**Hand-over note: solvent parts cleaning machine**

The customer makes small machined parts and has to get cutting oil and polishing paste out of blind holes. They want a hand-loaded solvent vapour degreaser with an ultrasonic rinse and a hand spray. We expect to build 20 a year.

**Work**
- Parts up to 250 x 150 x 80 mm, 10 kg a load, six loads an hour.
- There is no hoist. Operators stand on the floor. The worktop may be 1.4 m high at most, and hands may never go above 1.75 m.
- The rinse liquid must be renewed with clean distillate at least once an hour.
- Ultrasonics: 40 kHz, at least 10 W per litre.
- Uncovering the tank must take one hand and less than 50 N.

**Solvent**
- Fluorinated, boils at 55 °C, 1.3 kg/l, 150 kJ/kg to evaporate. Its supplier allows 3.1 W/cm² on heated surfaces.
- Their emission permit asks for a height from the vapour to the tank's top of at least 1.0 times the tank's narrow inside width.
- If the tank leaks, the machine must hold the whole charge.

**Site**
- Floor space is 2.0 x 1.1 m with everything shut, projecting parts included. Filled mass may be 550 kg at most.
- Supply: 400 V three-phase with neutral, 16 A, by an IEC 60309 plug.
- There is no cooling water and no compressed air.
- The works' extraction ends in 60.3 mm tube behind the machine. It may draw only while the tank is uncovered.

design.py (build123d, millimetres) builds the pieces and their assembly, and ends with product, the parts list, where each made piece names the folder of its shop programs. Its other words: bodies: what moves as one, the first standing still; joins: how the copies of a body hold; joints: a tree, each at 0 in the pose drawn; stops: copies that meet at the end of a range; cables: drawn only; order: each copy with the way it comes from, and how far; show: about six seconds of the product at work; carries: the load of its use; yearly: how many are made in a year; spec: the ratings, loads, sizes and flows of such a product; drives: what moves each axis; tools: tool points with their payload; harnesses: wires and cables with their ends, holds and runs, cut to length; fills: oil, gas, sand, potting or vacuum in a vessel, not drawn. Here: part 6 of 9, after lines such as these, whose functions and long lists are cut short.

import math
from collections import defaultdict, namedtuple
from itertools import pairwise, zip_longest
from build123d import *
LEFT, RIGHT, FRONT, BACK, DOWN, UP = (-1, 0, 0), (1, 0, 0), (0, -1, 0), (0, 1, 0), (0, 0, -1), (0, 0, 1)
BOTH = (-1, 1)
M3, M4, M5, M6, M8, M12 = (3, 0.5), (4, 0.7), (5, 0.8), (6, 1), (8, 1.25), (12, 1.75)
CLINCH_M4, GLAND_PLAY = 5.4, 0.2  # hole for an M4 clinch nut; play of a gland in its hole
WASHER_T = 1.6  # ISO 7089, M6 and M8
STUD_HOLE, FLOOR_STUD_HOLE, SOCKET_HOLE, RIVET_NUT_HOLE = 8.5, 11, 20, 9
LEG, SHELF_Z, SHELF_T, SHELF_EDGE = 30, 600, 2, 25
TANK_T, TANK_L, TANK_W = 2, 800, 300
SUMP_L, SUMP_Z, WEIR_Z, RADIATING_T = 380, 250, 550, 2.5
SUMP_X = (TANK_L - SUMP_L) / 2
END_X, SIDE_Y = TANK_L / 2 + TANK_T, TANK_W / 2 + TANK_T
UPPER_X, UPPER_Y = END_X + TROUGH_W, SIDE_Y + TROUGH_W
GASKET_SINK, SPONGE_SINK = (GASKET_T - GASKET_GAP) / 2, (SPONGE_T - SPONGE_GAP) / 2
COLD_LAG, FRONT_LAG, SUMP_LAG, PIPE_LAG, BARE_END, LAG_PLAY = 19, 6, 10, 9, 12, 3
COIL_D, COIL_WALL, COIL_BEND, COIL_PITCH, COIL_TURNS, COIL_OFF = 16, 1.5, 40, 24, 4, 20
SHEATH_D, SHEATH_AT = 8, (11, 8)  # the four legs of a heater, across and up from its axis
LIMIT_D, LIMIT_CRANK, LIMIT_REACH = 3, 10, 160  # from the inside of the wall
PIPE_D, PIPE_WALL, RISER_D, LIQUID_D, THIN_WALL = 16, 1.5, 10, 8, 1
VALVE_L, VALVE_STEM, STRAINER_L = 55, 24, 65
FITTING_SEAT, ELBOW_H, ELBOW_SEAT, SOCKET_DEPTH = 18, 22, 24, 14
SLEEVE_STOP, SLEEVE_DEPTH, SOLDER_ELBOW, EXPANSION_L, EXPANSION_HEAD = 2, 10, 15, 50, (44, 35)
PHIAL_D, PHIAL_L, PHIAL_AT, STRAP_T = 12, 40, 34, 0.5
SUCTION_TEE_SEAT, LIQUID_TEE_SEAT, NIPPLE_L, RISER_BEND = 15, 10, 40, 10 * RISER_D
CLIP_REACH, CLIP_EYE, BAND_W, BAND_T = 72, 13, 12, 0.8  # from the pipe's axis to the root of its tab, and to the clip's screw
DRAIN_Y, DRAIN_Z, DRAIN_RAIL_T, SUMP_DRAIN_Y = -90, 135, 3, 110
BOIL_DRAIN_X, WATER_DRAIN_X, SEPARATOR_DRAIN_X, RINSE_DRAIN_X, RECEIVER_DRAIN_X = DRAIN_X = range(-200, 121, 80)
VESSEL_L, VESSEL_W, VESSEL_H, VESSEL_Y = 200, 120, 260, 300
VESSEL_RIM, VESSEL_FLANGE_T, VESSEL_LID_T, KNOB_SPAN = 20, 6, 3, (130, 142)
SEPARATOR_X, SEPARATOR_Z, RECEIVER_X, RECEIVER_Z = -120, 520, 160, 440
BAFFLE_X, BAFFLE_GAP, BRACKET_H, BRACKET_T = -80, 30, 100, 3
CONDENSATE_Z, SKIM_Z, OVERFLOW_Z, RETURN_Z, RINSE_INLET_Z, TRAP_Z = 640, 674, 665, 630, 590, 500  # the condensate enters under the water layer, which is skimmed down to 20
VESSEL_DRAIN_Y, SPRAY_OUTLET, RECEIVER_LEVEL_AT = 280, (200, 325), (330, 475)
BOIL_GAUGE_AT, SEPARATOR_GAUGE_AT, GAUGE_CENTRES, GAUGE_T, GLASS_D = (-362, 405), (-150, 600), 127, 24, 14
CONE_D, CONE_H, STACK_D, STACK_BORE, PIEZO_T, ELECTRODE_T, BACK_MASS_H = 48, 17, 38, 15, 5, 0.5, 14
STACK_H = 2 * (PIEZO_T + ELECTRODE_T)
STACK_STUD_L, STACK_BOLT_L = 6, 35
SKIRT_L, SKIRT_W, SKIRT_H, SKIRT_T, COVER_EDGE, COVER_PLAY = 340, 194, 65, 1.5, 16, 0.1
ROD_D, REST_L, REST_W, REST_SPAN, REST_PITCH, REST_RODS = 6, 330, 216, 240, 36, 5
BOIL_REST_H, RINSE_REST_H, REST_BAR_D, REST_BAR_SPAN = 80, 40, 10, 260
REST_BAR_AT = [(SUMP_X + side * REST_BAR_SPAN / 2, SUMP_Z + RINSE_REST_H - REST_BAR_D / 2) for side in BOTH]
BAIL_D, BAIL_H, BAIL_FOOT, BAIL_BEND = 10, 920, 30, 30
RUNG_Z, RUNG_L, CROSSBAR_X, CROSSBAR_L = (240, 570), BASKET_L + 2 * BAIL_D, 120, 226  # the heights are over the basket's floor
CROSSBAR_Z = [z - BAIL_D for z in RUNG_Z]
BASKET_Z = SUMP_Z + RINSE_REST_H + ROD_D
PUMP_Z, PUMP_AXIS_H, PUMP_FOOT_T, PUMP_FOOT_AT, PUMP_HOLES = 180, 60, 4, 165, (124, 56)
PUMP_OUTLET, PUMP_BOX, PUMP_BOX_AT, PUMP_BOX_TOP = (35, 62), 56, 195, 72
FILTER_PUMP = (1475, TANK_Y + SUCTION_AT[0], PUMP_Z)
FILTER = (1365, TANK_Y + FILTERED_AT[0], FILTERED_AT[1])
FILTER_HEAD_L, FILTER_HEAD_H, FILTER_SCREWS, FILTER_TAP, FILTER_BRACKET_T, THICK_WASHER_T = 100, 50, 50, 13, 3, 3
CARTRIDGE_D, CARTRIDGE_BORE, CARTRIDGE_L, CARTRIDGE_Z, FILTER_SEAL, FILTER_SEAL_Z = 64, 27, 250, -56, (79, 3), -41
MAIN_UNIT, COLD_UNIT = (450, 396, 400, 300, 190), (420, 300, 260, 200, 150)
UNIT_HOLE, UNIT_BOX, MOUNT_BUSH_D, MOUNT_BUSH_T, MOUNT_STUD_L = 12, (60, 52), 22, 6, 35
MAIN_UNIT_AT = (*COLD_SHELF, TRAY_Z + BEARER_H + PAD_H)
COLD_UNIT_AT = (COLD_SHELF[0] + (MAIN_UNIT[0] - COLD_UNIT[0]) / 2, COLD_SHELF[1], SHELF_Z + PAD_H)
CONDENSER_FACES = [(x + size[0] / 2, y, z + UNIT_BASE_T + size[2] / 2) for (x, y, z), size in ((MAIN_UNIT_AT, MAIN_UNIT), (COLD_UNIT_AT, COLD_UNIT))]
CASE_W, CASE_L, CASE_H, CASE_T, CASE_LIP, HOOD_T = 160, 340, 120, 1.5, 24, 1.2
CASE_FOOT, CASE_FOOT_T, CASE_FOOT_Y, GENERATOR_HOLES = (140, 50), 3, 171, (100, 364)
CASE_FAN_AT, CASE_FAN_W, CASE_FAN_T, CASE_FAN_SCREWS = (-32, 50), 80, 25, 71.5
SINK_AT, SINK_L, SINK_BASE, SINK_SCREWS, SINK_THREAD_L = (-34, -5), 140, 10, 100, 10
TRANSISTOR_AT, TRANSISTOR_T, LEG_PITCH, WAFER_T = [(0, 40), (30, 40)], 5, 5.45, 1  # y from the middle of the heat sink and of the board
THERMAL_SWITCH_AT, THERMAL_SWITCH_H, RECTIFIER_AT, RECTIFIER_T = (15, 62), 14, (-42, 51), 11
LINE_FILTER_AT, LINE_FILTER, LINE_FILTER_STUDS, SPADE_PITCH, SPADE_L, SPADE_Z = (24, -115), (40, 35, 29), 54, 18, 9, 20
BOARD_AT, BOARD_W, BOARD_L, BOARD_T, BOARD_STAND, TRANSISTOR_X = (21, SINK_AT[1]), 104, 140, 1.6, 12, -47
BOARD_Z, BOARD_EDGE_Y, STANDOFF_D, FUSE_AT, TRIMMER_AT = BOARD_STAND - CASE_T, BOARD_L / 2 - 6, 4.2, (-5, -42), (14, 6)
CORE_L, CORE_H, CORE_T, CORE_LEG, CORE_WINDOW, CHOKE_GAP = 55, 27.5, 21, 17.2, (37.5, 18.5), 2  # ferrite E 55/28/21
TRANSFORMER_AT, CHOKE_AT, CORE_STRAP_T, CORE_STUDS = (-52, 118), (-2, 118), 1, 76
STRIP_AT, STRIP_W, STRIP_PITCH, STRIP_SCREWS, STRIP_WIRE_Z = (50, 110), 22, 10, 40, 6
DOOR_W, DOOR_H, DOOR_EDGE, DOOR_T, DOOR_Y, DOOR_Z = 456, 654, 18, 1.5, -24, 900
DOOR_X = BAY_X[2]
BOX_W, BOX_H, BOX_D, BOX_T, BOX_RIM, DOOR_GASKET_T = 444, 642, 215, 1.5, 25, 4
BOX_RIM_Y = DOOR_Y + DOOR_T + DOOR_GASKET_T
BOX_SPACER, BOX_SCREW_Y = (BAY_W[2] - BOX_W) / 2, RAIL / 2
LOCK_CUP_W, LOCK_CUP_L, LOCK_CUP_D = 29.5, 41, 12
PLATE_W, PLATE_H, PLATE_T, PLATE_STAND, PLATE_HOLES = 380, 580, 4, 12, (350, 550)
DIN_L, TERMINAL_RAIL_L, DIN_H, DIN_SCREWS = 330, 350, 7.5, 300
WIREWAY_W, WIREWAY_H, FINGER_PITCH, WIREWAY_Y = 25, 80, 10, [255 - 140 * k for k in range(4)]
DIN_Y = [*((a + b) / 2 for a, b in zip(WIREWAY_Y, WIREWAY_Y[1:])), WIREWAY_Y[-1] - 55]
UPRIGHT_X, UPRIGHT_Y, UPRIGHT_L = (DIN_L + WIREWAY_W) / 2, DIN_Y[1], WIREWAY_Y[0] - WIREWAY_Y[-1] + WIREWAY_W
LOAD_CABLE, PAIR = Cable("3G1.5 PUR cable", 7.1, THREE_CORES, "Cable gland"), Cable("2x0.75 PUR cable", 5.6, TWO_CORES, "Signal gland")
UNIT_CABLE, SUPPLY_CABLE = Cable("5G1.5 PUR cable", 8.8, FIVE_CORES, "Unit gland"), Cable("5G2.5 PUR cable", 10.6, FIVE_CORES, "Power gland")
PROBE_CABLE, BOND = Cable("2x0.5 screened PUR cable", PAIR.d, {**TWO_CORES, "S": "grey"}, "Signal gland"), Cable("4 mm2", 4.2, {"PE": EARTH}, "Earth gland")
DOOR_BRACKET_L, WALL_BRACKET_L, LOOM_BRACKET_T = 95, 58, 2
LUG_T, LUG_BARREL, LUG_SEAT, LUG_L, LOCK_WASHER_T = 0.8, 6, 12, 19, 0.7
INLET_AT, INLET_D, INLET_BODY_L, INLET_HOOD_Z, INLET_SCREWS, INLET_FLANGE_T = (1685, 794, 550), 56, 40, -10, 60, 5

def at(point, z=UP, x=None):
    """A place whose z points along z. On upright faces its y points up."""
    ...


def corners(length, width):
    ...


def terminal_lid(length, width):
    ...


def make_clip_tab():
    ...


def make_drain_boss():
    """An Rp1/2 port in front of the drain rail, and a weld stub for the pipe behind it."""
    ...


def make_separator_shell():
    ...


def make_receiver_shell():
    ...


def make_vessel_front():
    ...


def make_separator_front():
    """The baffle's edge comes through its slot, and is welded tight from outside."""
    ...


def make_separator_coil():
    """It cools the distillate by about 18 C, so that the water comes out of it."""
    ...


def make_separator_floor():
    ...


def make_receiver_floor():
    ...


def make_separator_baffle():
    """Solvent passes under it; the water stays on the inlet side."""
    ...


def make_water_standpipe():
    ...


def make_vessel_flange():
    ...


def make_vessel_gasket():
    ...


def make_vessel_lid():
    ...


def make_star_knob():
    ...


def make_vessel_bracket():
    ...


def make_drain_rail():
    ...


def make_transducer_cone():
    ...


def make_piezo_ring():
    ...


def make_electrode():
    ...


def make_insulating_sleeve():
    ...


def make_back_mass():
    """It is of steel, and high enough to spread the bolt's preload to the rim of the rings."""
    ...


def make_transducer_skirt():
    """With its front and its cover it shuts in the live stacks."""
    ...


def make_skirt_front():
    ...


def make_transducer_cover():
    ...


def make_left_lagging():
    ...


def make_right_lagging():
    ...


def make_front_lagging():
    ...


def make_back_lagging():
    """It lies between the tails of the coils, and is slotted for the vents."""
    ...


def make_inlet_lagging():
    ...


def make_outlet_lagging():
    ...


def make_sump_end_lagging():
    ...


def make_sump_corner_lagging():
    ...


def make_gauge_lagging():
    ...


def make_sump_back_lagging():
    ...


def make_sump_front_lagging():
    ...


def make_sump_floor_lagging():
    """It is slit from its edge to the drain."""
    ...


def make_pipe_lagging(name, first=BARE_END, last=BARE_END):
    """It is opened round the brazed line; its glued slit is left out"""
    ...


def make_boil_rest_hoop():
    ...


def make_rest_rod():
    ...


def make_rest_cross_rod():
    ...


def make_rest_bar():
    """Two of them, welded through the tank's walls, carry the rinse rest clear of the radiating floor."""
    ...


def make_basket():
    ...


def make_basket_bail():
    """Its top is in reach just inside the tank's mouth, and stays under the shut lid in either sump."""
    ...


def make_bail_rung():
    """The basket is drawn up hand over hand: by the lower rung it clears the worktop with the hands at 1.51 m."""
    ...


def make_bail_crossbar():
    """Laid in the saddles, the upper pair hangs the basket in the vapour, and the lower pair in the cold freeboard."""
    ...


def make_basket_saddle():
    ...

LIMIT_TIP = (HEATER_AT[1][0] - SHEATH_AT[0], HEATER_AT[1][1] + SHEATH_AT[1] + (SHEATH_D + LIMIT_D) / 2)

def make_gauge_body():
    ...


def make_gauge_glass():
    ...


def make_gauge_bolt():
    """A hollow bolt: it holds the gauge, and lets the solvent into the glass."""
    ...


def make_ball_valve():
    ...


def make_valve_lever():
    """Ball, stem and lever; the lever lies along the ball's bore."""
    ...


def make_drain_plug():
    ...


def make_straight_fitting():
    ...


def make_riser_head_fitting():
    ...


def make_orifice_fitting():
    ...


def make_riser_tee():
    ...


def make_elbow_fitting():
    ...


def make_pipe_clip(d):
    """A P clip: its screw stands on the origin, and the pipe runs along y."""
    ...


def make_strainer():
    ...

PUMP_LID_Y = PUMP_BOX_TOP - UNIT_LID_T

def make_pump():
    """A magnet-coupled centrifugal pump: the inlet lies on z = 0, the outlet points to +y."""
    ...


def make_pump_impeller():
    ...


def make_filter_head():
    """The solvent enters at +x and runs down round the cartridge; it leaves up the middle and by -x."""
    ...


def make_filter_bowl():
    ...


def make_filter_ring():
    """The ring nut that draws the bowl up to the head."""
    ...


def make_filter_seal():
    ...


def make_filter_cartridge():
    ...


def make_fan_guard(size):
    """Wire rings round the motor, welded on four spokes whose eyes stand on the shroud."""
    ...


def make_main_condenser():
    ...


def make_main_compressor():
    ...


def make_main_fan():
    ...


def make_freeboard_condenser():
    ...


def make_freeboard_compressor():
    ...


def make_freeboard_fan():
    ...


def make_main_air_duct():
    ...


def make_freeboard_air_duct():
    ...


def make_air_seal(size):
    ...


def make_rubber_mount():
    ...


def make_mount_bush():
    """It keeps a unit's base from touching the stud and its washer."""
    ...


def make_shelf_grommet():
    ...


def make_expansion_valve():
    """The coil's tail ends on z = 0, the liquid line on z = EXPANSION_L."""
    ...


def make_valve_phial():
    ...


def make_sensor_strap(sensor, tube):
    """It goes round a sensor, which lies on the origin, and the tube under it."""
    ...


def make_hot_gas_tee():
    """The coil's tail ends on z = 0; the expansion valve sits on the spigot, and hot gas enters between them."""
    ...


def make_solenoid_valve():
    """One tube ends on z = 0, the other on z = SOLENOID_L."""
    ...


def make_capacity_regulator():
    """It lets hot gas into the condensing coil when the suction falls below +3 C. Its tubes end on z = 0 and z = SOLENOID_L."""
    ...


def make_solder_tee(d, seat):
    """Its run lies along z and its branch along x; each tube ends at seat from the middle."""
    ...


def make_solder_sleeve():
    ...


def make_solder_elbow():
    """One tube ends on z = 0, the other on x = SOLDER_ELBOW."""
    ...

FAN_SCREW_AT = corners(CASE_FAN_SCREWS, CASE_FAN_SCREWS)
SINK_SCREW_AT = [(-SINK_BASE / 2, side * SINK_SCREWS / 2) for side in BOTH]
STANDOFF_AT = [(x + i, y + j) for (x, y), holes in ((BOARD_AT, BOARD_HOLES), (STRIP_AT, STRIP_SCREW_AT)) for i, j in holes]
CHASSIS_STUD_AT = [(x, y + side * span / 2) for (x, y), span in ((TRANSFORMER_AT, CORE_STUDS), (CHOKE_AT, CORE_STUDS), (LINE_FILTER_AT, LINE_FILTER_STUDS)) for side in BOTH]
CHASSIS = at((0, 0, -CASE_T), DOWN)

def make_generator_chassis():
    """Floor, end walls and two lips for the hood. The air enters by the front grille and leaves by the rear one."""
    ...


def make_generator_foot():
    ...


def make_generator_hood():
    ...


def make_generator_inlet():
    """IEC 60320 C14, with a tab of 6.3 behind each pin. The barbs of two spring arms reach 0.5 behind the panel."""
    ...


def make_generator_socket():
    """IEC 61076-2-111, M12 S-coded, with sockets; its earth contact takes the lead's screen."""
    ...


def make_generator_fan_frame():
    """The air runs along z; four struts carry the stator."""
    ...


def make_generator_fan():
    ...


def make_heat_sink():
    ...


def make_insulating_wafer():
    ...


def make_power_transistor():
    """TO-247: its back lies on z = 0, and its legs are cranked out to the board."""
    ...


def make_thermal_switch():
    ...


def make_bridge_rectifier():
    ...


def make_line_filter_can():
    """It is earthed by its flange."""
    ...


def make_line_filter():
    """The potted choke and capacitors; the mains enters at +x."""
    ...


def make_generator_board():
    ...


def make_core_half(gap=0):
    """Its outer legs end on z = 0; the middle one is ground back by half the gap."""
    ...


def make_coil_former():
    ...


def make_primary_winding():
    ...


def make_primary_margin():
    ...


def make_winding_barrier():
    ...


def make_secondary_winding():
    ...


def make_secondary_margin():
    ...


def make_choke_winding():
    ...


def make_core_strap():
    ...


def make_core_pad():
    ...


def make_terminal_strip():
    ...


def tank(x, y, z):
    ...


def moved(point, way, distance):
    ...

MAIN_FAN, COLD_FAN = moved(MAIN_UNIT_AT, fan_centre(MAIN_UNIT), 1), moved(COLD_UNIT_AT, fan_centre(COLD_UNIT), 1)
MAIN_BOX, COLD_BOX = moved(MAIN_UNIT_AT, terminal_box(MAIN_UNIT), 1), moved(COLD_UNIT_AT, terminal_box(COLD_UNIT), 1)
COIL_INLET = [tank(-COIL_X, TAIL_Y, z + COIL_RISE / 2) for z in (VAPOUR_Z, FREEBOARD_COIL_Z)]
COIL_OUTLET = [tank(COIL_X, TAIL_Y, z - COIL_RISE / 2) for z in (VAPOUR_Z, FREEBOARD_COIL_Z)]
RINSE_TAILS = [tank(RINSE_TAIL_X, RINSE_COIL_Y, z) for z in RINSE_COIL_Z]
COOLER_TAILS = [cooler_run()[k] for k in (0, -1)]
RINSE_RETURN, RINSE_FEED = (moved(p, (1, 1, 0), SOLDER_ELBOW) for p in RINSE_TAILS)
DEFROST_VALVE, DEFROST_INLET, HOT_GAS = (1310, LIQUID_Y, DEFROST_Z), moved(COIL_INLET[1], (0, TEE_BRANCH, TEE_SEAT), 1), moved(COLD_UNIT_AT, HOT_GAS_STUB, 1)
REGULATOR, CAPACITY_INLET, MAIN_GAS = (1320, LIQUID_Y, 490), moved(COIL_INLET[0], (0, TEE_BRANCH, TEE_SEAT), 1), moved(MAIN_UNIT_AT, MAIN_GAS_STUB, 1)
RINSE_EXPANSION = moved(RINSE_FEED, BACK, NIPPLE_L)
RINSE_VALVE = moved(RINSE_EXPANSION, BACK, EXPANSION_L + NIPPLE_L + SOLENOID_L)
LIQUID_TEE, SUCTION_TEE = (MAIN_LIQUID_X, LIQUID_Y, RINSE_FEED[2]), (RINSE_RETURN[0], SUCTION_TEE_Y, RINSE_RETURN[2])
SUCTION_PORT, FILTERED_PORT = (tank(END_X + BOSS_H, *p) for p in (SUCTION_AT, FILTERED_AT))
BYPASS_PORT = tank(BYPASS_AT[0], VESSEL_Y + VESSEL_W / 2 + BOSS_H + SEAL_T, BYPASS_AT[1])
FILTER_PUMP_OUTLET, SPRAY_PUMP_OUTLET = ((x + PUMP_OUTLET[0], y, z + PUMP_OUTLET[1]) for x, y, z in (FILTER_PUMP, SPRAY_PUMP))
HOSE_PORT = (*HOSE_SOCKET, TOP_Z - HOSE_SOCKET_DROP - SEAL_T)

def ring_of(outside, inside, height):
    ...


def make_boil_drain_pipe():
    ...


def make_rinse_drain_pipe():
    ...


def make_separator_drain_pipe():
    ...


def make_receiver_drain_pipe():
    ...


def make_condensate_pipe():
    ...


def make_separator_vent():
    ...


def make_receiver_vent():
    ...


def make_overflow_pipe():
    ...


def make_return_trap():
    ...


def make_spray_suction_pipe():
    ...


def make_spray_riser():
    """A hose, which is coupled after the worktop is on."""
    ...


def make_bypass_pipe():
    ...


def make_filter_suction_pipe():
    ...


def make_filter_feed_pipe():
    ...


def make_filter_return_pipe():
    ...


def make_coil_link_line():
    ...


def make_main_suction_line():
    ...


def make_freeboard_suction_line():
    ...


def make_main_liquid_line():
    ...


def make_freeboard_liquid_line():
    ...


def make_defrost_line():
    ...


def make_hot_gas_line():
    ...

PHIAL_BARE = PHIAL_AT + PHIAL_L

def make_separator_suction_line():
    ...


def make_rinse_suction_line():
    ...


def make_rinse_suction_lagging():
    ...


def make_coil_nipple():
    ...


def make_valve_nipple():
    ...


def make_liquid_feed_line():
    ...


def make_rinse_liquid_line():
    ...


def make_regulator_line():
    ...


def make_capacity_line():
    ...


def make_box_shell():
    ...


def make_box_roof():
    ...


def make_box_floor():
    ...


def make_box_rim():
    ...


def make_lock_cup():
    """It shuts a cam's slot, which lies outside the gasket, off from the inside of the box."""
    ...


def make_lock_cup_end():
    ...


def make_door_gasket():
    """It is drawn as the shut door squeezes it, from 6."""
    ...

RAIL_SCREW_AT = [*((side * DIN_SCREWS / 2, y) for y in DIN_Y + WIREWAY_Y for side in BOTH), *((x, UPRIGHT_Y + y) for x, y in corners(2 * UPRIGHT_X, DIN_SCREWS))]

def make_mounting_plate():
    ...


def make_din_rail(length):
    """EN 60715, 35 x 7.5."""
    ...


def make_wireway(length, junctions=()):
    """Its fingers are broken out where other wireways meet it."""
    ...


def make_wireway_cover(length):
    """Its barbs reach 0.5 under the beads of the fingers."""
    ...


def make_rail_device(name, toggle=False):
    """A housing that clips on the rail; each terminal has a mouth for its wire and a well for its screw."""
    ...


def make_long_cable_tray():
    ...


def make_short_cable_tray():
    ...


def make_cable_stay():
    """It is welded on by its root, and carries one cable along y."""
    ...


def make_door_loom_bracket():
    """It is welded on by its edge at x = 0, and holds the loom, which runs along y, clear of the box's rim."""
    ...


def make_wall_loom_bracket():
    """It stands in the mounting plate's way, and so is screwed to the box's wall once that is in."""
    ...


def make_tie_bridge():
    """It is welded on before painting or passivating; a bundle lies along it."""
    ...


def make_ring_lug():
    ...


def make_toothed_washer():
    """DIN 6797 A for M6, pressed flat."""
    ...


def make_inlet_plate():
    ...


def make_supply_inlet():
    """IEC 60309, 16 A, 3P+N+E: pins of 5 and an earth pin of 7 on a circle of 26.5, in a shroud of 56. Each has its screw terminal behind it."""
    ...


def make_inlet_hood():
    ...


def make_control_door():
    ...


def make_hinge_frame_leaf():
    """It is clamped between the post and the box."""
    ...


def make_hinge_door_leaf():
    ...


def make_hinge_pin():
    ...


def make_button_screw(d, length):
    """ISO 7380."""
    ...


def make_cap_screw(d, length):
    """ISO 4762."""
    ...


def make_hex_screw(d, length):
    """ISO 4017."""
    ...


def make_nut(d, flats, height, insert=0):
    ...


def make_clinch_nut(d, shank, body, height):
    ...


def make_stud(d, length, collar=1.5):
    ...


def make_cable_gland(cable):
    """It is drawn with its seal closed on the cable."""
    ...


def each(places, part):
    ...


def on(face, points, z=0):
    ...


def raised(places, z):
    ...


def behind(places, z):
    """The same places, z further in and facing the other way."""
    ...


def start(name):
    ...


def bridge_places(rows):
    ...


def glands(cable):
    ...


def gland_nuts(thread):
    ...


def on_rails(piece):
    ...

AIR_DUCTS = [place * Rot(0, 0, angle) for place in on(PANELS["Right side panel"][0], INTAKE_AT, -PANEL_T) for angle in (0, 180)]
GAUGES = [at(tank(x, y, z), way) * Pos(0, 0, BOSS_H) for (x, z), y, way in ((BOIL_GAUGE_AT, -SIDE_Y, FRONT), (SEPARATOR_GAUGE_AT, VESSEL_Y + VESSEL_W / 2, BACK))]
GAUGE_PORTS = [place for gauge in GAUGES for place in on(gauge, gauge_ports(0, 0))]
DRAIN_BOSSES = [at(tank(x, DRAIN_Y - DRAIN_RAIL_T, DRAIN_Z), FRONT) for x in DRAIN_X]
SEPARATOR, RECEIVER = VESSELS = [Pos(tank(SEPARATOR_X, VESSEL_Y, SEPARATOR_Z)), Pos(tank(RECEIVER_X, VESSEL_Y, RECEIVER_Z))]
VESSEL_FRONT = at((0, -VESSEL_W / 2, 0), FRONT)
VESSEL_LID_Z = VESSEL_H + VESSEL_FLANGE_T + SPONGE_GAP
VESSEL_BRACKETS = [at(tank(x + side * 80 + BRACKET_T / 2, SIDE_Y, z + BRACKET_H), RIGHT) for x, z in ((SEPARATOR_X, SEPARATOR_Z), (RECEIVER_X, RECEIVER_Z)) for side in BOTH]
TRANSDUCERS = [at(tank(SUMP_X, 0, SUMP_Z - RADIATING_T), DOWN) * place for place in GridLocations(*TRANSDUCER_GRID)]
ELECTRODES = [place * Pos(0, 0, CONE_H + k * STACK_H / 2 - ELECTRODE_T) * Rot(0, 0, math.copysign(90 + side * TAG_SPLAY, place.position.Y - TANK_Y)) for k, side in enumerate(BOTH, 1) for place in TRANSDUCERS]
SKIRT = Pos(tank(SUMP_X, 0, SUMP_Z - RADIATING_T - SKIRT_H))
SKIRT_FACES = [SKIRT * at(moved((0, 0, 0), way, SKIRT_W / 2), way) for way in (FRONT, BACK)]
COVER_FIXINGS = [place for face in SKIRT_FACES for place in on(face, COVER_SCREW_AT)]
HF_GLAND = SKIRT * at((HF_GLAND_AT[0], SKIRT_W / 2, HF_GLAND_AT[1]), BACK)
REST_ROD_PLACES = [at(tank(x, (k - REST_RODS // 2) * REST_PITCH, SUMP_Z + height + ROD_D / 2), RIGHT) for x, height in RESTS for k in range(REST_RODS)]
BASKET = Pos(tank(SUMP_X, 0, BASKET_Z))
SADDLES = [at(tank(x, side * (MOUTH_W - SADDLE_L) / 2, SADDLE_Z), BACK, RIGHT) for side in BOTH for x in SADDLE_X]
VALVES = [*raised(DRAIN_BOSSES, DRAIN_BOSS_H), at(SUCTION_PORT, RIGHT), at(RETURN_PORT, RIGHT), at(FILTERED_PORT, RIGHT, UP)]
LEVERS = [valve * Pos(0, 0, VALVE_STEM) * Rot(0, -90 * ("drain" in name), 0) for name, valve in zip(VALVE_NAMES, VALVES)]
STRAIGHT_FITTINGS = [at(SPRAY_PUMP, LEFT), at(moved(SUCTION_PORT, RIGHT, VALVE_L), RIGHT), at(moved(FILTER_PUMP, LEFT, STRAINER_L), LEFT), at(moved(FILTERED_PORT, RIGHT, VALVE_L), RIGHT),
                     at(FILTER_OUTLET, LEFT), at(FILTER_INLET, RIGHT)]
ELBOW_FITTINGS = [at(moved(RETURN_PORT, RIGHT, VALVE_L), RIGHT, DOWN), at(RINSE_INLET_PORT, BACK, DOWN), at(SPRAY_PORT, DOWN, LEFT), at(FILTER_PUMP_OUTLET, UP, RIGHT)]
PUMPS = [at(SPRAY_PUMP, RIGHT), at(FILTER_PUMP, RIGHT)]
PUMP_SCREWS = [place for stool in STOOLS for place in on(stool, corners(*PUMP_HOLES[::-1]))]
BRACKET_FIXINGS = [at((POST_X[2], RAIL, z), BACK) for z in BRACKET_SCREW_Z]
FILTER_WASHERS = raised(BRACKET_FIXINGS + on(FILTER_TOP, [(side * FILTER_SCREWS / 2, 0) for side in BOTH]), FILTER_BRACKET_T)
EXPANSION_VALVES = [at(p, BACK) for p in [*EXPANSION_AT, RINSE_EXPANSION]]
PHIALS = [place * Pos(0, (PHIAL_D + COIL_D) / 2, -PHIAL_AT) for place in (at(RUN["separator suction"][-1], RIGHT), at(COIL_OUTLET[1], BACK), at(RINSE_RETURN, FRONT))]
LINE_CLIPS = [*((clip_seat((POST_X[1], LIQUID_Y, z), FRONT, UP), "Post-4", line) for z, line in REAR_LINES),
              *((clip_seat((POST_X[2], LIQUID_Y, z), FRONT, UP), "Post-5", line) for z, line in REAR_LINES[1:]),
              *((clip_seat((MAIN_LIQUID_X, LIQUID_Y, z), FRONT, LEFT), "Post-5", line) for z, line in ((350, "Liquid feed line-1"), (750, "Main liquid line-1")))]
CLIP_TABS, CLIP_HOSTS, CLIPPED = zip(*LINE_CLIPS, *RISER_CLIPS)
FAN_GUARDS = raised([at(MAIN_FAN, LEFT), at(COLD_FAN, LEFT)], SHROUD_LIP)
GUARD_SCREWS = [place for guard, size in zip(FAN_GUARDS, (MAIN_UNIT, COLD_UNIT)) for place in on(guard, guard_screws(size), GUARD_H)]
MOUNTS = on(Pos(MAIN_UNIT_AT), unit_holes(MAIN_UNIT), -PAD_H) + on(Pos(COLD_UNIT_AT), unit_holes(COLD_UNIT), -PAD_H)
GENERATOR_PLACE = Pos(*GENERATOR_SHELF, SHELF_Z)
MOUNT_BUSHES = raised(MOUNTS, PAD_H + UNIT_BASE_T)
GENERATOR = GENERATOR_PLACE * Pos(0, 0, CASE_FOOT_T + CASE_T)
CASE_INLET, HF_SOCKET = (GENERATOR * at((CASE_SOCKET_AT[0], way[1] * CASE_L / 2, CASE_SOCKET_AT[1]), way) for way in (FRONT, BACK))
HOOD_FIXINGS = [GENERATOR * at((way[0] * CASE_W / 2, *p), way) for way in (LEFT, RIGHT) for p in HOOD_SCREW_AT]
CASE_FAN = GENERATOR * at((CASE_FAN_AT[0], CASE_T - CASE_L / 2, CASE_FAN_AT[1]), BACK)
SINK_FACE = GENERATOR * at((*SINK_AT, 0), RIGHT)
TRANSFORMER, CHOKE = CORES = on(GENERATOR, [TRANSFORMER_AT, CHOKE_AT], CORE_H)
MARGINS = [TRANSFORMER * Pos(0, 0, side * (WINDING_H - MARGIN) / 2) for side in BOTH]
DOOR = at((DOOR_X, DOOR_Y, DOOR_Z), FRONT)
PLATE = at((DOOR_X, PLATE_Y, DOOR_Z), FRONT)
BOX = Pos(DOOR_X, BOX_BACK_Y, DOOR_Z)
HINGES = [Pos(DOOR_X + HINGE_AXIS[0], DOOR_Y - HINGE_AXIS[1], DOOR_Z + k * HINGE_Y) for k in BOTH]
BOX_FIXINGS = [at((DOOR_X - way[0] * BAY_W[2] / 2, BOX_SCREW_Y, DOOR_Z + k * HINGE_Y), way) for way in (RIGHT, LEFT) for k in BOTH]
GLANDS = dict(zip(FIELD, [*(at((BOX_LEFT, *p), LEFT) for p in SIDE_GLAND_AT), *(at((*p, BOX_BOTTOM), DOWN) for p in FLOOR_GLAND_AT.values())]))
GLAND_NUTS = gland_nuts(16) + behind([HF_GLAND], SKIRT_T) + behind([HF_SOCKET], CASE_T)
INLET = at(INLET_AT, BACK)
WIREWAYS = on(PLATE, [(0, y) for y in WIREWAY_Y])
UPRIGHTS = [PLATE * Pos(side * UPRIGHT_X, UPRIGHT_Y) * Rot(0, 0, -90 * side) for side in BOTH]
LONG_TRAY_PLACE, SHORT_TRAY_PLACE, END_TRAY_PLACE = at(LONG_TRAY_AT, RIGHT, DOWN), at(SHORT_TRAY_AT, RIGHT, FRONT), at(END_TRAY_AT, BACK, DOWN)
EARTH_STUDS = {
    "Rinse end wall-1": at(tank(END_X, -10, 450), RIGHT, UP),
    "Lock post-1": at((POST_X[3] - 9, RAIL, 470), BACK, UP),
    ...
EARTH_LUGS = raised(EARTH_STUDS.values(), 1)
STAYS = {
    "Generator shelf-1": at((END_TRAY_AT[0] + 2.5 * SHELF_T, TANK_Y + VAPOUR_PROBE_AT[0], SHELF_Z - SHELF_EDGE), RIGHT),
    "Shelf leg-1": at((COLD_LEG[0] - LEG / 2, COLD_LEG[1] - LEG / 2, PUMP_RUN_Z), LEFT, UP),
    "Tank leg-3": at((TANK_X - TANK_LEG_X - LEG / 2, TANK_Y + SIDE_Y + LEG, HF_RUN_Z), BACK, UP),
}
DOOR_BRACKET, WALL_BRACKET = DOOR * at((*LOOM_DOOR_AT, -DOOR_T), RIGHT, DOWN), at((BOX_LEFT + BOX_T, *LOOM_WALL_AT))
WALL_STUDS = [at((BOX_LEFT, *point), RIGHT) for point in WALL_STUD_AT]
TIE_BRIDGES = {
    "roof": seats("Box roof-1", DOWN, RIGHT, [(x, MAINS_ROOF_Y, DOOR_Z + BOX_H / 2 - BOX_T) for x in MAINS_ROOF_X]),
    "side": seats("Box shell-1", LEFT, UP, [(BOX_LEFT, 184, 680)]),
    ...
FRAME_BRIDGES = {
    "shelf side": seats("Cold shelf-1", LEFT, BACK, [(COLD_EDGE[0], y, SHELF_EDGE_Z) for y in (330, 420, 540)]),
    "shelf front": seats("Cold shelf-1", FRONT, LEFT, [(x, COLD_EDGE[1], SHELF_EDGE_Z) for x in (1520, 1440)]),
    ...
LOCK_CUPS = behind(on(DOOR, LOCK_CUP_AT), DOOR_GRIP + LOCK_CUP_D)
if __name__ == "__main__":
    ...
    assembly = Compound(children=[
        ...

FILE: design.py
        at(tank(LIMIT_REACH - BAND_W - TANK_L / 2, *LIMIT_TIP), LEFT) * make_sensor_strap(LIMIT_D, SHEATH_D),  # Limit strap-1
        *each(GAUGES, make_gauge_body()),  # Gauge body
        *each([gauge * at((0, 0, GAUGE_T / 2), BACK) for gauge in GAUGES], make_gauge_glass()),  # Gauge glass
        *each(GAUGE_PORTS, make_gauge_bolt()),  # Gauge bolt

        *each(TRANSDUCERS, make_stud(10, STACK_STUD_L, collar=0)),  # Transducer stud
        *each(TRANSDUCERS, make_transducer_cone()),  # Transducer cone
        *each(raised(TRANSDUCERS, CONE_H), make_insulating_sleeve()),  # Insulating sleeve
        *each(raised(TRANSDUCERS, CONE_H) + raised(TRANSDUCERS, CONE_H + STACK_H / 2), make_piezo_ring()),  # Piezo ring
        *each(ELECTRODES, make_electrode()),  # Electrode
        *each(raised(TRANSDUCERS, CONE_H + STACK_H), make_back_mass()),  # Back mass
        *each(raised(TRANSDUCERS, CONE_H + STACK_H + BACK_MASS_H), make_cap_screw(10, STACK_BOLT_L)),  # Transducer bolt
        SKIRT * Pos(0, SKIRT_W / 2) * make_transducer_skirt(),  # Transducer skirt-1
        SKIRT_FACES[0] * make_skirt_front(),  # Skirt front-1
        SKIRT * at((0, 0, -2 * SKIRT_T), DOWN) * make_transducer_cover(),  # Transducer cover-1
        *each(behind(COVER_FIXINGS, SKIRT_T), make_clinch_nut(4, CLINCH_M4, 7.9, 2)),  # Cover nut
        *each(raised(COVER_FIXINGS, SKIRT_T + COVER_PLAY / 2), make_button_screw(4, 6)),  # Cover screw

        at(tank(-UPPER_X, 0, 0), LEFT) * make_left_lagging(),  # Left lagging-1
        at(tank(UPPER_X, 0, 0), RIGHT) * make_right_lagging(),  # Right lagging-1
        at(tank(0, -UPPER_Y, 0), FRONT) * make_front_lagging(),  # Front lagging-1
        at(tank(0, UPPER_Y + COLD_LAG, 0), FRONT) * make_back_lagging(),  # Back lagging-1
        at(tank(0, UPPER_Y + COLD_LAG, 0), FRONT) * make_inlet_lagging(),  # Inlet lagging-1
        at(tank(0, UPPER_Y + COLD_LAG, 0), FRONT) * make_outlet_lagging(),  # Outlet lagging-1
        at(tank(-END_X - SUMP_LAG, 0, 0), RIGHT) * make_sump_end_lagging(),  # Sump end lagging-1
        at(tank(0, -SIDE_Y, 0), FRONT) * make_gauge_lagging(),  # Gauge lagging-1
        at(tank(0, SIDE_Y + SUMP_LAG, 0), FRONT) * make_sump_corner_lagging(),  # Sump corner lagging-1
        at(tank(0, -SIDE_Y, 0), FRONT) * make_sump_front_lagging(),  # Sump front lagging-1
        at(tank(0, SIDE_Y + SUMP_LAG, 0), FRONT) * make_sump_back_lagging(),  # Sump back lagging-1
        Pos(tank(-SUMP_X, 0, SUMP_Z - TANK_T)) * make_sump_floor_lagging(),  # Sump floor lagging-1

        SEPARATOR * make_separator_floor(),  # Separator floor-1
        SEPARATOR * make_separator_shell(),  # Separator shell-1
        SEPARATOR * VESSEL_FRONT * make_separator_front(),  # Separator front-1
        start("separator coil") * make_separator_coil(),  # Separator coil-1
        at(tank(BAFFLE_X, VESSEL_Y, SEPARATOR_Z + BAFFLE_GAP), RIGHT) * make_separator_baffle(),  # Separator baffle-1
        Pos(tank(WATER_DRAIN_X, VESSEL_DRAIN_Y, SEPARATOR_Z)) * make_water_standpipe(),  # Water standpipe-1
        RECEIVER * make_receiver_floor(),  # Receiver floor-1
        RECEIVER * make_receiver_shell(),  # Receiver shell-1
        RECEIVER * VESSEL_FRONT * make_vessel_front(),  # Vessel front-1
        *each(raised(VESSELS, VESSEL_H), make_vessel_flange()),  # Vessel flange
        *each(raised(VESSELS, VESSEL_H + VESSEL_FLANGE_T - SPONGE_SINK), make_vessel_gasket()),  # Vessel gasket
        *each(raised(VESSELS, VESSEL_LID_Z), make_vessel_lid()),  # Vessel lid
        *each([place for vessel in VESSELS for place in on(vessel, corners(*KNOB_SPAN), VESSEL_LID_Z + VESSEL_LID_T)], make_star_knob()),  # Star knob
        *each(VESSEL_BRACKETS, make_vessel_bracket()),  # Vessel bracket
        start("condensate") * make_condensate_pipe(),  # Condensate pipe-1
        start("separator vent") * make_separator_vent(),  # Separator vent-1
        start("receiver vent") * make_receiver_vent(),  # Receiver vent-1
        at(tank(SEPARATOR_X + VESSEL_L / 2, VESSEL_Y, OVERFLOW_Z), RIGHT) * make_overflow_pipe(),  # Overflow pipe-1
        start("trap") * make_return_trap(),  # Return trap-1
        Pos(tank(0, DRAIN_Y, DRAIN_Z)) * make_drain_rail(),  # Drain rail-1
        *each(DRAIN_BOSSES, make_drain_boss()),  # Drain boss
        start("boil drain") * make_boil_drain_pipe(),  # Boil drain pipe-1
        *each([start("water drain"), start("separator drain")], make_separator_drain_pipe()),  # Separator drain pipe
        start("rinse drain") * make_rinse_drain_pipe(),  # Rinse drain pipe-1
        start("receiver drain") * make_receiver_drain_pipe(),  # Receiver drain pipe-1
        *each(VALVES, make_ball_valve()),  # Ball valve
        *each(LEVERS, make_valve_lever()),  # Valve lever
        *each(raised(VALVES[:len(DRAIN_X)], VALVE_L), make_drain_plug()),  # Drain plug

        *each([Pos(tank(side * REST_SPAN / 2 - SUMP_X, 0, SUMP_Z)) for side in BOTH], make_boil_rest_hoop()),  # Boil rest hoop
        *each([at(tank(x, 0, z), BACK) for x, z in REST_BAR_AT], make_rest_bar()),  # Rest bar
        *each([at(tank(SUMP_X + side * REST_SPAN / 2, 0, SUMP_Z + RINSE_REST_H - ROD_D / 2), BACK) for side in BOTH], make_rest_cross_rod()),  # Rest cross rod
        *each(REST_ROD_PLACES, make_rest_rod()),  # Rest rod
        at(tank(SUMP_X, 0, BASKET_Z), DOWN) * make_basket(),  # Basket-1
        BASKET * make_basket_bail(),  # Basket bail-1
        *each([BASKET * at((0, BAIL_D, z), RIGHT) for z in RUNG_Z], make_bail_rung()),  # Bail rung
        *each([BASKET * at((side * CROSSBAR_X, 0, z), BACK) for z in CROSSBAR_Z for side in BOTH], make_bail_crossbar()),  # Bail crossbar
        *each(SADDLES, make_basket_saddle()),  # Basket saddle

        *each(PUMPS, make_pump()),  # Pump
        *each([pump * at((0, PUMP_LID_Y, PUMP_BOX_AT), BACK) for pump in PUMPS], terminal_lid(PUMP_BOX, PUMP_BOX)),  # Pump lid
        *each(PUMPS, make_pump_impeller()),  # Pump impeller
        *each(raised(PUMP_SCREWS, PUMP_FOOT_T), make_cap_screw(6, 12)),  # Pump screw
        at(FILTER_PUMP, LEFT) * make_strainer(),  # Strainer-1
        Pos(FILTER) * make_filter_head(),  # Filter head-1
        Pos(FILTER) * Pos(0, 0, FILTER_SEAL_Z) * make_filter_seal(),  # Filter seal-1
        Pos(FILTER) * Pos(0, 0, CARTRIDGE_Z) * make_filter_cartridge(),  # Filter cartridge-1
        Pos(FILTER) * make_filter_bowl(),  # Filter bowl-1
        Pos(FILTER) * make_filter_ring(),  # Filter ring-1
        *each(raised(FILTER_WASHERS[2:], THICK_WASHER_T), make_cap_screw(6, 16)),  # Filter screw
        *each(STRAIGHT_FITTINGS, make_straight_fitting()),  # Straight fitting
        *each(ELBOW_FITTINGS, make_elbow_fitting()),  # Elbow fitting
        at(SPRAY_PUMP_OUTLET, UP, BACK) * make_riser_tee(),  # Riser tee-1
        at(BYPASS_PORT, BACK) * make_orifice_fitting(),  # Orifice fitting-1
        start("bypass") * make_bypass_pipe(),  # Bypass pipe-1
        at(HOSE_PORT, DOWN) * make_riser_head_fitting(),  # Riser head fitting-1
        start("spray suction") * make_spray_suction_pipe(),  # Spray suction pipe-1
        start("riser") * make_spray_riser(),  # Spray riser-1
        start("filter suction") * make_filter_suction_pipe(),  # Filter suction pipe-1
        start("filter feed") * make_filter_feed_pipe(),  # Filter feed pipe-1
        at(moved(FILTERED_PORT, RIGHT, VALVE_L + FITTING_SEAT), RIGHT) * make_filter_return_pipe(),  # Filter return pipe-1

        *each(MOUNTS, make_rubber_mount()),  # Rubber mount
        *each(MOUNT_BUSHES, make_mount_bush()),  # Mount bush
        Pos(MAIN_UNIT_AT) * make_main_condenser(),  # Main condenser-1
        Pos(MAIN_UNIT_AT) * make_main_compressor(),  # Main compressor-1
        at(MAIN_FAN, RIGHT) * make_main_fan(),  # Main fan-1
        Pos(COLD_UNIT_AT) * make_freeboard_condenser(),  # Freeboard condenser-1
        Pos(COLD_UNIT_AT) * make_freeboard_compressor(),  # Freeboard compressor-1
        at(MAIN_BOX, FRONT) * terminal_lid(*UNIT_BOX),  # Main terminal lid-1
        at(COLD_BOX, FRONT) * terminal_lid(*UNIT_BOX),  # Freeboard terminal lid-1
        at(COLD_FAN, RIGHT) * make_freeboard_fan(),  # Freeboard fan-1
        FAN_GUARDS[0] * make_fan_guard(MAIN_UNIT),  # Main fan guard-1
        FAN_GUARDS[1] * make_fan_guard(COLD_UNIT),  # Freeboard fan guard-1
        *each(GUARD_SCREWS[:4], make_hex_screw(5, 12)),  # Main guard screw
        *each(GUARD_SCREWS[4:], make_hex_screw(5, 12)),  # Freeboard guard screw
        *each(AIR_DUCTS[:2], make_main_air_duct()),  # Main air duct
        *each(AIR_DUCTS[2:], make_freeboard_air_duct()),  # Freeboard air duct
        at(CONDENSER_FACES[0], RIGHT) * make_air_seal(MAIN_UNIT),  # Main air seal-1
        at(CONDENSER_FACES[1], RIGHT) * make_air_seal(COLD_UNIT),  # Freeboard air seal-1
        *each(EXPANSION_VALVES, make_expansion_valve()),  # Expansion valve
        *each(PHIALS, make_valve_phial()),  # Valve phial
        *each(PHIALS, make_sensor_strap(PHIAL_D, COIL_D)),  # Phial strap
        *each([at(p, BACK) for p in COIL_OUTLET + COOLER_TAILS], make_solder_sleeve()),  # Solder sleeve
        *each([at(p, RIGHT) for p in RINSE_TAILS], make_solder_elbow()),  # Solder elbow
        start("liquid feed") * make_liquid_feed_line(),  # Liquid feed line-1
        at(LIQUID_TEE, UP, LEFT) * make_solder_tee(LIQUID_D, LIQUID_TEE_SEAT),  # Liquid tee-1
        start("main liquid") * make_main_liquid_line(),  # Main liquid line-1
        start("rinse liquid") * make_rinse_liquid_line(),  # Rinse liquid line-1
        at(RINSE_VALVE, FRONT) * make_solenoid_valve(),  # Rinse valve-1
        at(moved(RINSE_EXPANSION, BACK, EXPANSION_L), BACK) * make_valve_nipple(),  # Valve nipple-1
        at(RINSE_FEED, BACK) * make_coil_nipple(),  # Coil nipple-1
        at(RINSE_RETURN, BACK) * make_rinse_suction_line(),  # Rinse suction line-1
        start("separator suction") * make_separator_suction_line(),  # Separator suction line-1
        at(SUCTION_TEE, BACK, LEFT) * make_solder_tee(COIL_D, SUCTION_TEE_SEAT),  # Suction tee-1
        start("coil link") * make_coil_link_line(),  # Coil link line-1
        start("main suction") * make_main_suction_line(),  # Main suction line-1
        start("freeboard liquid") * make_freeboard_liquid_line(),  # Freeboard liquid line-1
        start("freeboard suction") * make_freeboard_suction_line(),  # Freeboard suction line-1
        start("coil link") * make_pipe_lagging("coil link"),  # Coil link lagging-1
        start("main suction") * make_pipe_lagging("main suction"),  # Main suction lagging-1
        start("separator suction") * make_pipe_lagging("separator suction", last=PHIAL_BARE),  # Separator suction lagging-1
        at(moved(RINSE_RETURN, BACK, PHIAL_BARE), BACK) * make_rinse_suction_lagging(),  # Rinse suction lagging-1
        start("freeboard suction") * make_pipe_lagging("freeboard suction"),  # Freeboard suction lagging-1
        *each([at(p, BACK) for p in COIL_INLET], make_hot_gas_tee()),  # Hot gas tee
        start("regulator") * make_regulator_line(),  # Regulator line-1
        at(REGULATOR, UP, FRONT) * make_capacity_regulator(),  # Capacity regulator-1
        start("capacity") * make_capacity_line(),  # Capacity line-1
        Pos(*REGULATOR[:2], SHELF_Z) * make_shelf_grommet(),  # Shelf grommet-1
        start("defrost") * make_defrost_line(),  # Defrost line-1
        at(DEFROST_VALVE, RIGHT) * make_solenoid_valve(),  # Defrost valve-1
        start("hot gas") * make_hot_gas_line(),  # Hot gas line-1
        *each(CLIP_TABS, make_clip_tab()),  # Clip tab
        *each(CLIP_TABS[:len(LINE_CLIPS)], make_pipe_clip(LIQUID_D)),  # Line clip
        *each(CLIP_TABS[len(LINE_CLIPS):], make_pipe_clip(RISER_D)),  # Riser clip
        *each(raised(CLIP_TABS, BAND_T), make_hex_screw(5, 8)),  # Clip screw

        GENERATOR * CHASSIS * make_generator_chassis(),  # Generator chassis-1
        *each([GENERATOR_PLACE * Rot(0, 0, angle) * Pos(0, GENERATOR_HOLES[1] / 2) for angle in (0, 180)], make_generator_foot()),  # Generator foot
        GENERATOR * Pos(0, 0, CASE_H + HOOD_T) * make_generator_hood(),  # Generator hood-1
        *each(behind(HOOD_FIXINGS, CASE_T), make_clinch_nut(4, CLINCH_M4, 7.9, 2)),  # Hood nut
        *each(raised(HOOD_FIXINGS, HOOD_T + COVER_PLAY / 2), make_button_screw(4, 6)),  # Hood screw
        CASE_INLET * make_generator_inlet(),  # Generator inlet-1
        HF_SOCKET * make_generator_socket(),  # Generator socket-1
        CASE_FAN * make_generator_fan_frame(),  # Generator fan frame-1
        CASE_FAN * make_generator_fan(),  # Generator fan-1
        *each(behind(on(CASE_FAN, FAN_SCREW_AT), CASE_T), make_button_screw(4, 35)),  # Fan screw
        *each(on(CASE_FAN, FAN_SCREW_AT, CASE_FAN_T), make_nut(4, 7, 3.2, 1.8)),  # Fan nut
        GENERATOR * Pos(SINK_AT) * make_heat_sink(),  # Heat sink-1
        *each(behind(on(GENERATOR * Pos(SINK_AT), SINK_SCREW_AT), CASE_T), make_button_screw(4, 10)),  # Sink screw
        SINK_FACE * Pos(THERMAL_SWITCH_AT) * make_thermal_switch(),  # Thermal switch-1
        SINK_FACE * Pos(RECTIFIER_AT) * make_bridge_rectifier(),  # Bridge rectifier-1
        SINK_FACE * Pos(*RECTIFIER_AT, RECTIFIER_T) * make_button_screw(4, 20),  # Rectifier screw-1
        GENERATOR * Pos(LINE_FILTER_AT) * make_line_filter(),  # Line filter-1
        GENERATOR * Pos(LINE_FILTER_AT) * make_line_filter_can(),  # Line filter can-1
        *each(on(SINK_FACE, TRANSISTOR_AT), make_insulating_wafer()),  # Insulating wafer
        *each(on(SINK_FACE, TRANSISTOR_AT, WAFER_T), make_power_transistor()),  # Power transistor
        *each(on(SINK_FACE, TRANSISTOR_AT, WAFER_T + TRANSISTOR_T), make_button_screw(3, 12)),  # Transistor screw
        *each(on(GENERATOR, STANDOFF_AT, -CASE_T), ring_of(STANDOFF_D, M3[0], BOARD_STAND)),  # Board standoff
        GENERATOR * Pos(*BOARD_AT, BOARD_Z) * make_generator_board(),  # Generator board-1
        GENERATOR * Pos(*STRIP_AT, BOARD_Z) * make_terminal_strip(),  # Terminal strip-1
        *each(on(GENERATOR, STANDOFF_AT, BOARD_Z + BOARD_T), make_button_screw(3, 6)),  # Board screw
        *each(CORES, make_coil_former()),  # Coil former
        TRANSFORMER * make_primary_winding(),  # Primary winding-1
        *each(MARGINS, make_primary_margin()),  # Primary margin
        TRANSFORMER * make_winding_barrier(),  # Winding barrier-1
        TRANSFORMER * make_secondary_winding(),  # Secondary winding-1
        *each(MARGINS, make_secondary_margin()),  # Secondary margin
        *each([TRANSFORMER, *behind([TRANSFORMER], 0)], make_core_half()),  # Transformer core
        CHOKE * make_choke_winding(),  # Choke winding-1
        *each([CHOKE, *behind([CHOKE], 0)], make_core_half(CHOKE_GAP)),  # Choke core
        *each(raised(CORES, CORE_H - GASKET_SINK), make_core_pad()),  # Core pad
        *each(raised(CORES, -CORE_H), make_core_strap()),  # Core strap
        *each(on(GENERATOR, CHASSIS_STUD_AT, -CASE_T) + WALL_STUDS, make_stud(4, 10, collar=0)),  # Chassis stud
        *each(on(GENERATOR, CHASSIS_STUD_AT, CORE_STRAP_T) + raised(WALL_STUDS, BOX_T + LOOM_BRACKET_T), make_nut(4, 7, 3.2)),  # Chassis nut

        BOX * make_box_shell(),  # Box shell-1
        BOX * Pos(0, 0, BOX_H / 2 - BOX_T) * make_box_roof(),  # Box roof-1
        BOX * Pos(0, 0, -BOX_H / 2) * make_box_floor(),  # Box floor-1
        at((DOOR_X, BOX_RIM_Y, DOOR_Z), FRONT) * make_box_rim(),  # Box rim-1
        *each(LOCK_CUPS, make_lock_cup()),  # Lock cup
        *each([cup * at(Vector(way) * LOCK_CUP_L / 2, way) for cup in LOCK_CUPS for way in (FRONT, BACK)], make_lock_cup_end()),  # Lock cup end
        *each(behind(BOX_FIXINGS + BRACKET_FIXINGS, 0), ring_of(RIVET_NUT_HOLE, M6[0], 14)),  # Rivet nut
        *each(BOX_FIXINGS[2:], ring_of(17, 6.4, BOX_SPACER)),  # Box spacer
        *each(raised(BOX_FIXINGS, BOX_SPACER + BOX_T), make_button_screw(6, 16)),  # Box screw
        *each([*glands(LOAD_CABLE), HF_GLAND], make_cable_gland(LOAD_CABLE)),  # Cable gland
        *each(glands(PAIR), make_cable_gland(PAIR)),  # Signal gland
        *each(GLAND_NUTS, make_nut(16, 20, 4)),  # Gland nut
        GLANDS["main_unit"] * make_cable_gland(UNIT_CABLE),  # Unit gland-1
        GLANDS["supply"] * make_cable_gland(SUPPLY_CABLE),  # Power gland-1
        *each(gland_nuts(20), make_nut(20, 26, 4)),  # Power gland nut
        *each(glands(BOND), make_cable_gland(BOND)),  # Earth gland
        *each(gland_nuts(12), make_nut(12, 17, 4)),  # Earth gland nut
        *each(on(PLATE, corners(*PLATE_HOLES), -PLATE_T - PLATE_STAND), ring_of(8.7, 6, PLATE_STAND)),  # Plate standoff
        PLATE * make_mounting_plate(),  # Mounting plate-1
        *each(on(PLATE, corners(*PLATE_HOLES)), make_button_screw(6, 12)),  # Plate screw
        *each(on(PLATE, [(0, y) for y in DIN_Y[:-1]]), make_din_rail(DIN_L)),  # DIN rail
        PLATE * Pos(0, DIN_Y[-1]) * make_din_rail(TERMINAL_RAIL_L),  # Terminal rail-1
        *each(WIREWAYS, make_wireway(DIN_L)),  # Wireway
        *each(WIREWAYS, make_wireway_cover(DIN_L)),  # Wireway cover
        *each(UPRIGHTS, make_wireway(UPRIGHT_L, WIREWAY_Y)),  # Upright wireway
        *each(UPRIGHTS, make_wireway_cover(UPRIGHT_L)),  # Upright cover
        *each(on(PLATE, RAIL_SCREW_AT, 1), make_button_screw(4, 6)),  # Rail screw
        *each(on_rails("Three pole breaker"), make_rail_device("Three pole breaker", toggle=True)),  # Three pole breaker
        *each(on_rails("Two pole breaker"), make_rail_device("Two pole breaker", toggle=True)),  # Two pole breaker
        *each(on_rails("Control breaker"), make_rail_device("Control breaker", toggle=True)),  # Control breaker
        *each(on_rails("Contactor"), make_rail_device("Contactor")),  # Contactor
        *each(on_rails("Pump contactor"), make_rail_device("Pump contactor")),  # Pump contactor
        *each(on_rails("Safety relay"), make_rail_device("Safety relay")),  # Safety relay
        *each(on_rails("Control transformer"), make_rail_device("Control transformer")),  # Control transformer
        *each(on_rails("Logic module"), make_rail_device("Logic module")),  # Logic module
        *each(on_rails("Overheat cutout"), make_rail_device("Overheat cutout", toggle=True)),  # Overheat cutout
        *each(on_rails("Terminal"), make_rail_device("Terminal")),  # Terminal
        *each(on_rails("Supply terminal"), make_rail_device("Supply terminal")),  # Supply terminal
        *each(on_rails("Signal terminal"), make_rail_device("Signal terminal")),  # Signal terminal
        *each(on_rails("Screen terminal"), make_rail_device("Screen terminal")),  # Screen terminal
        *each(on_rails("Neutral terminal"), make_rail_device("Neutral terminal")),  # Neutral terminal
        *each(on_rails("Earth terminal"), make_rail_device("Earth terminal")),  # Earth terminal
        *each(on_rails("End stop"), make_rail_device("End stop")),  # End stop

        LONG_TRAY_PLACE * make_long_cable_tray(),  # Long cable tray-1
        *each([SHORT_TRAY_PLACE, END_TRAY_PLACE], make_short_cable_tray()),  # Short cable tray
        *each(STAYS.values(), make_cable_stay()),  # Cable stay
        DOOR_BRACKET * make_door_loom_bracket(),  # Door loom bracket-1
        WALL_BRACKET * make_wall_loom_bracket(),  # Wall loom bracket-1
        *each(bridge_places(TIE_BRIDGES), make_tie_bridge()),  # Tie bridge
        *each(bridge_places(FRAME_BRIDGES), make_tie_bridge()),  # Frame bridge
        *each(EARTH_STUDS.values(), make_stud(6, 12)),  # Earth stud
        *each(EARTH_LUGS, make_ring_lug()),  # Earth lug
        *each(raised(EARTH_LUGS, LUG_T), ring_of(12, 6.4, WASHER_T)),  # Earth washer
        *each(raised(EARTH_LUGS, LUG_T + WASHER_T), make_toothed_washer()),  # Earth lock washer
        *each(raised(EARTH_LUGS, LUG_T + WASHER_T + LOCK_WASHER_T), make_nut(6, 10, 5.2)),  # Earth nut
        INLET * make_inlet_plate(),  # Inlet plate-1
        INLET * make_supply_inlet(),  # Supply inlet-1
        INLET * make_inlet_hood(),  # Inlet hood-1
        *each(on(INLET, corners(INLET_SCREWS, INLET_SCREWS), INLET_FLANGE_T), make_button_screw(5, 10)),  # Inlet screw

        DOOR * make_control_door(),  # Control door-1
        DOOR * Pos(0, 0, -DOOR_T) * make_door_gasket(),  # Door gasket-1
        *each(HINGES, make_hinge_frame_leaf()),  # Hinge frame leaf
        *each(HINGES, make_hinge_door_leaf()),  # Hinge door leaf
        *each(HINGES, make_hinge_pin()),  # Hinge pin
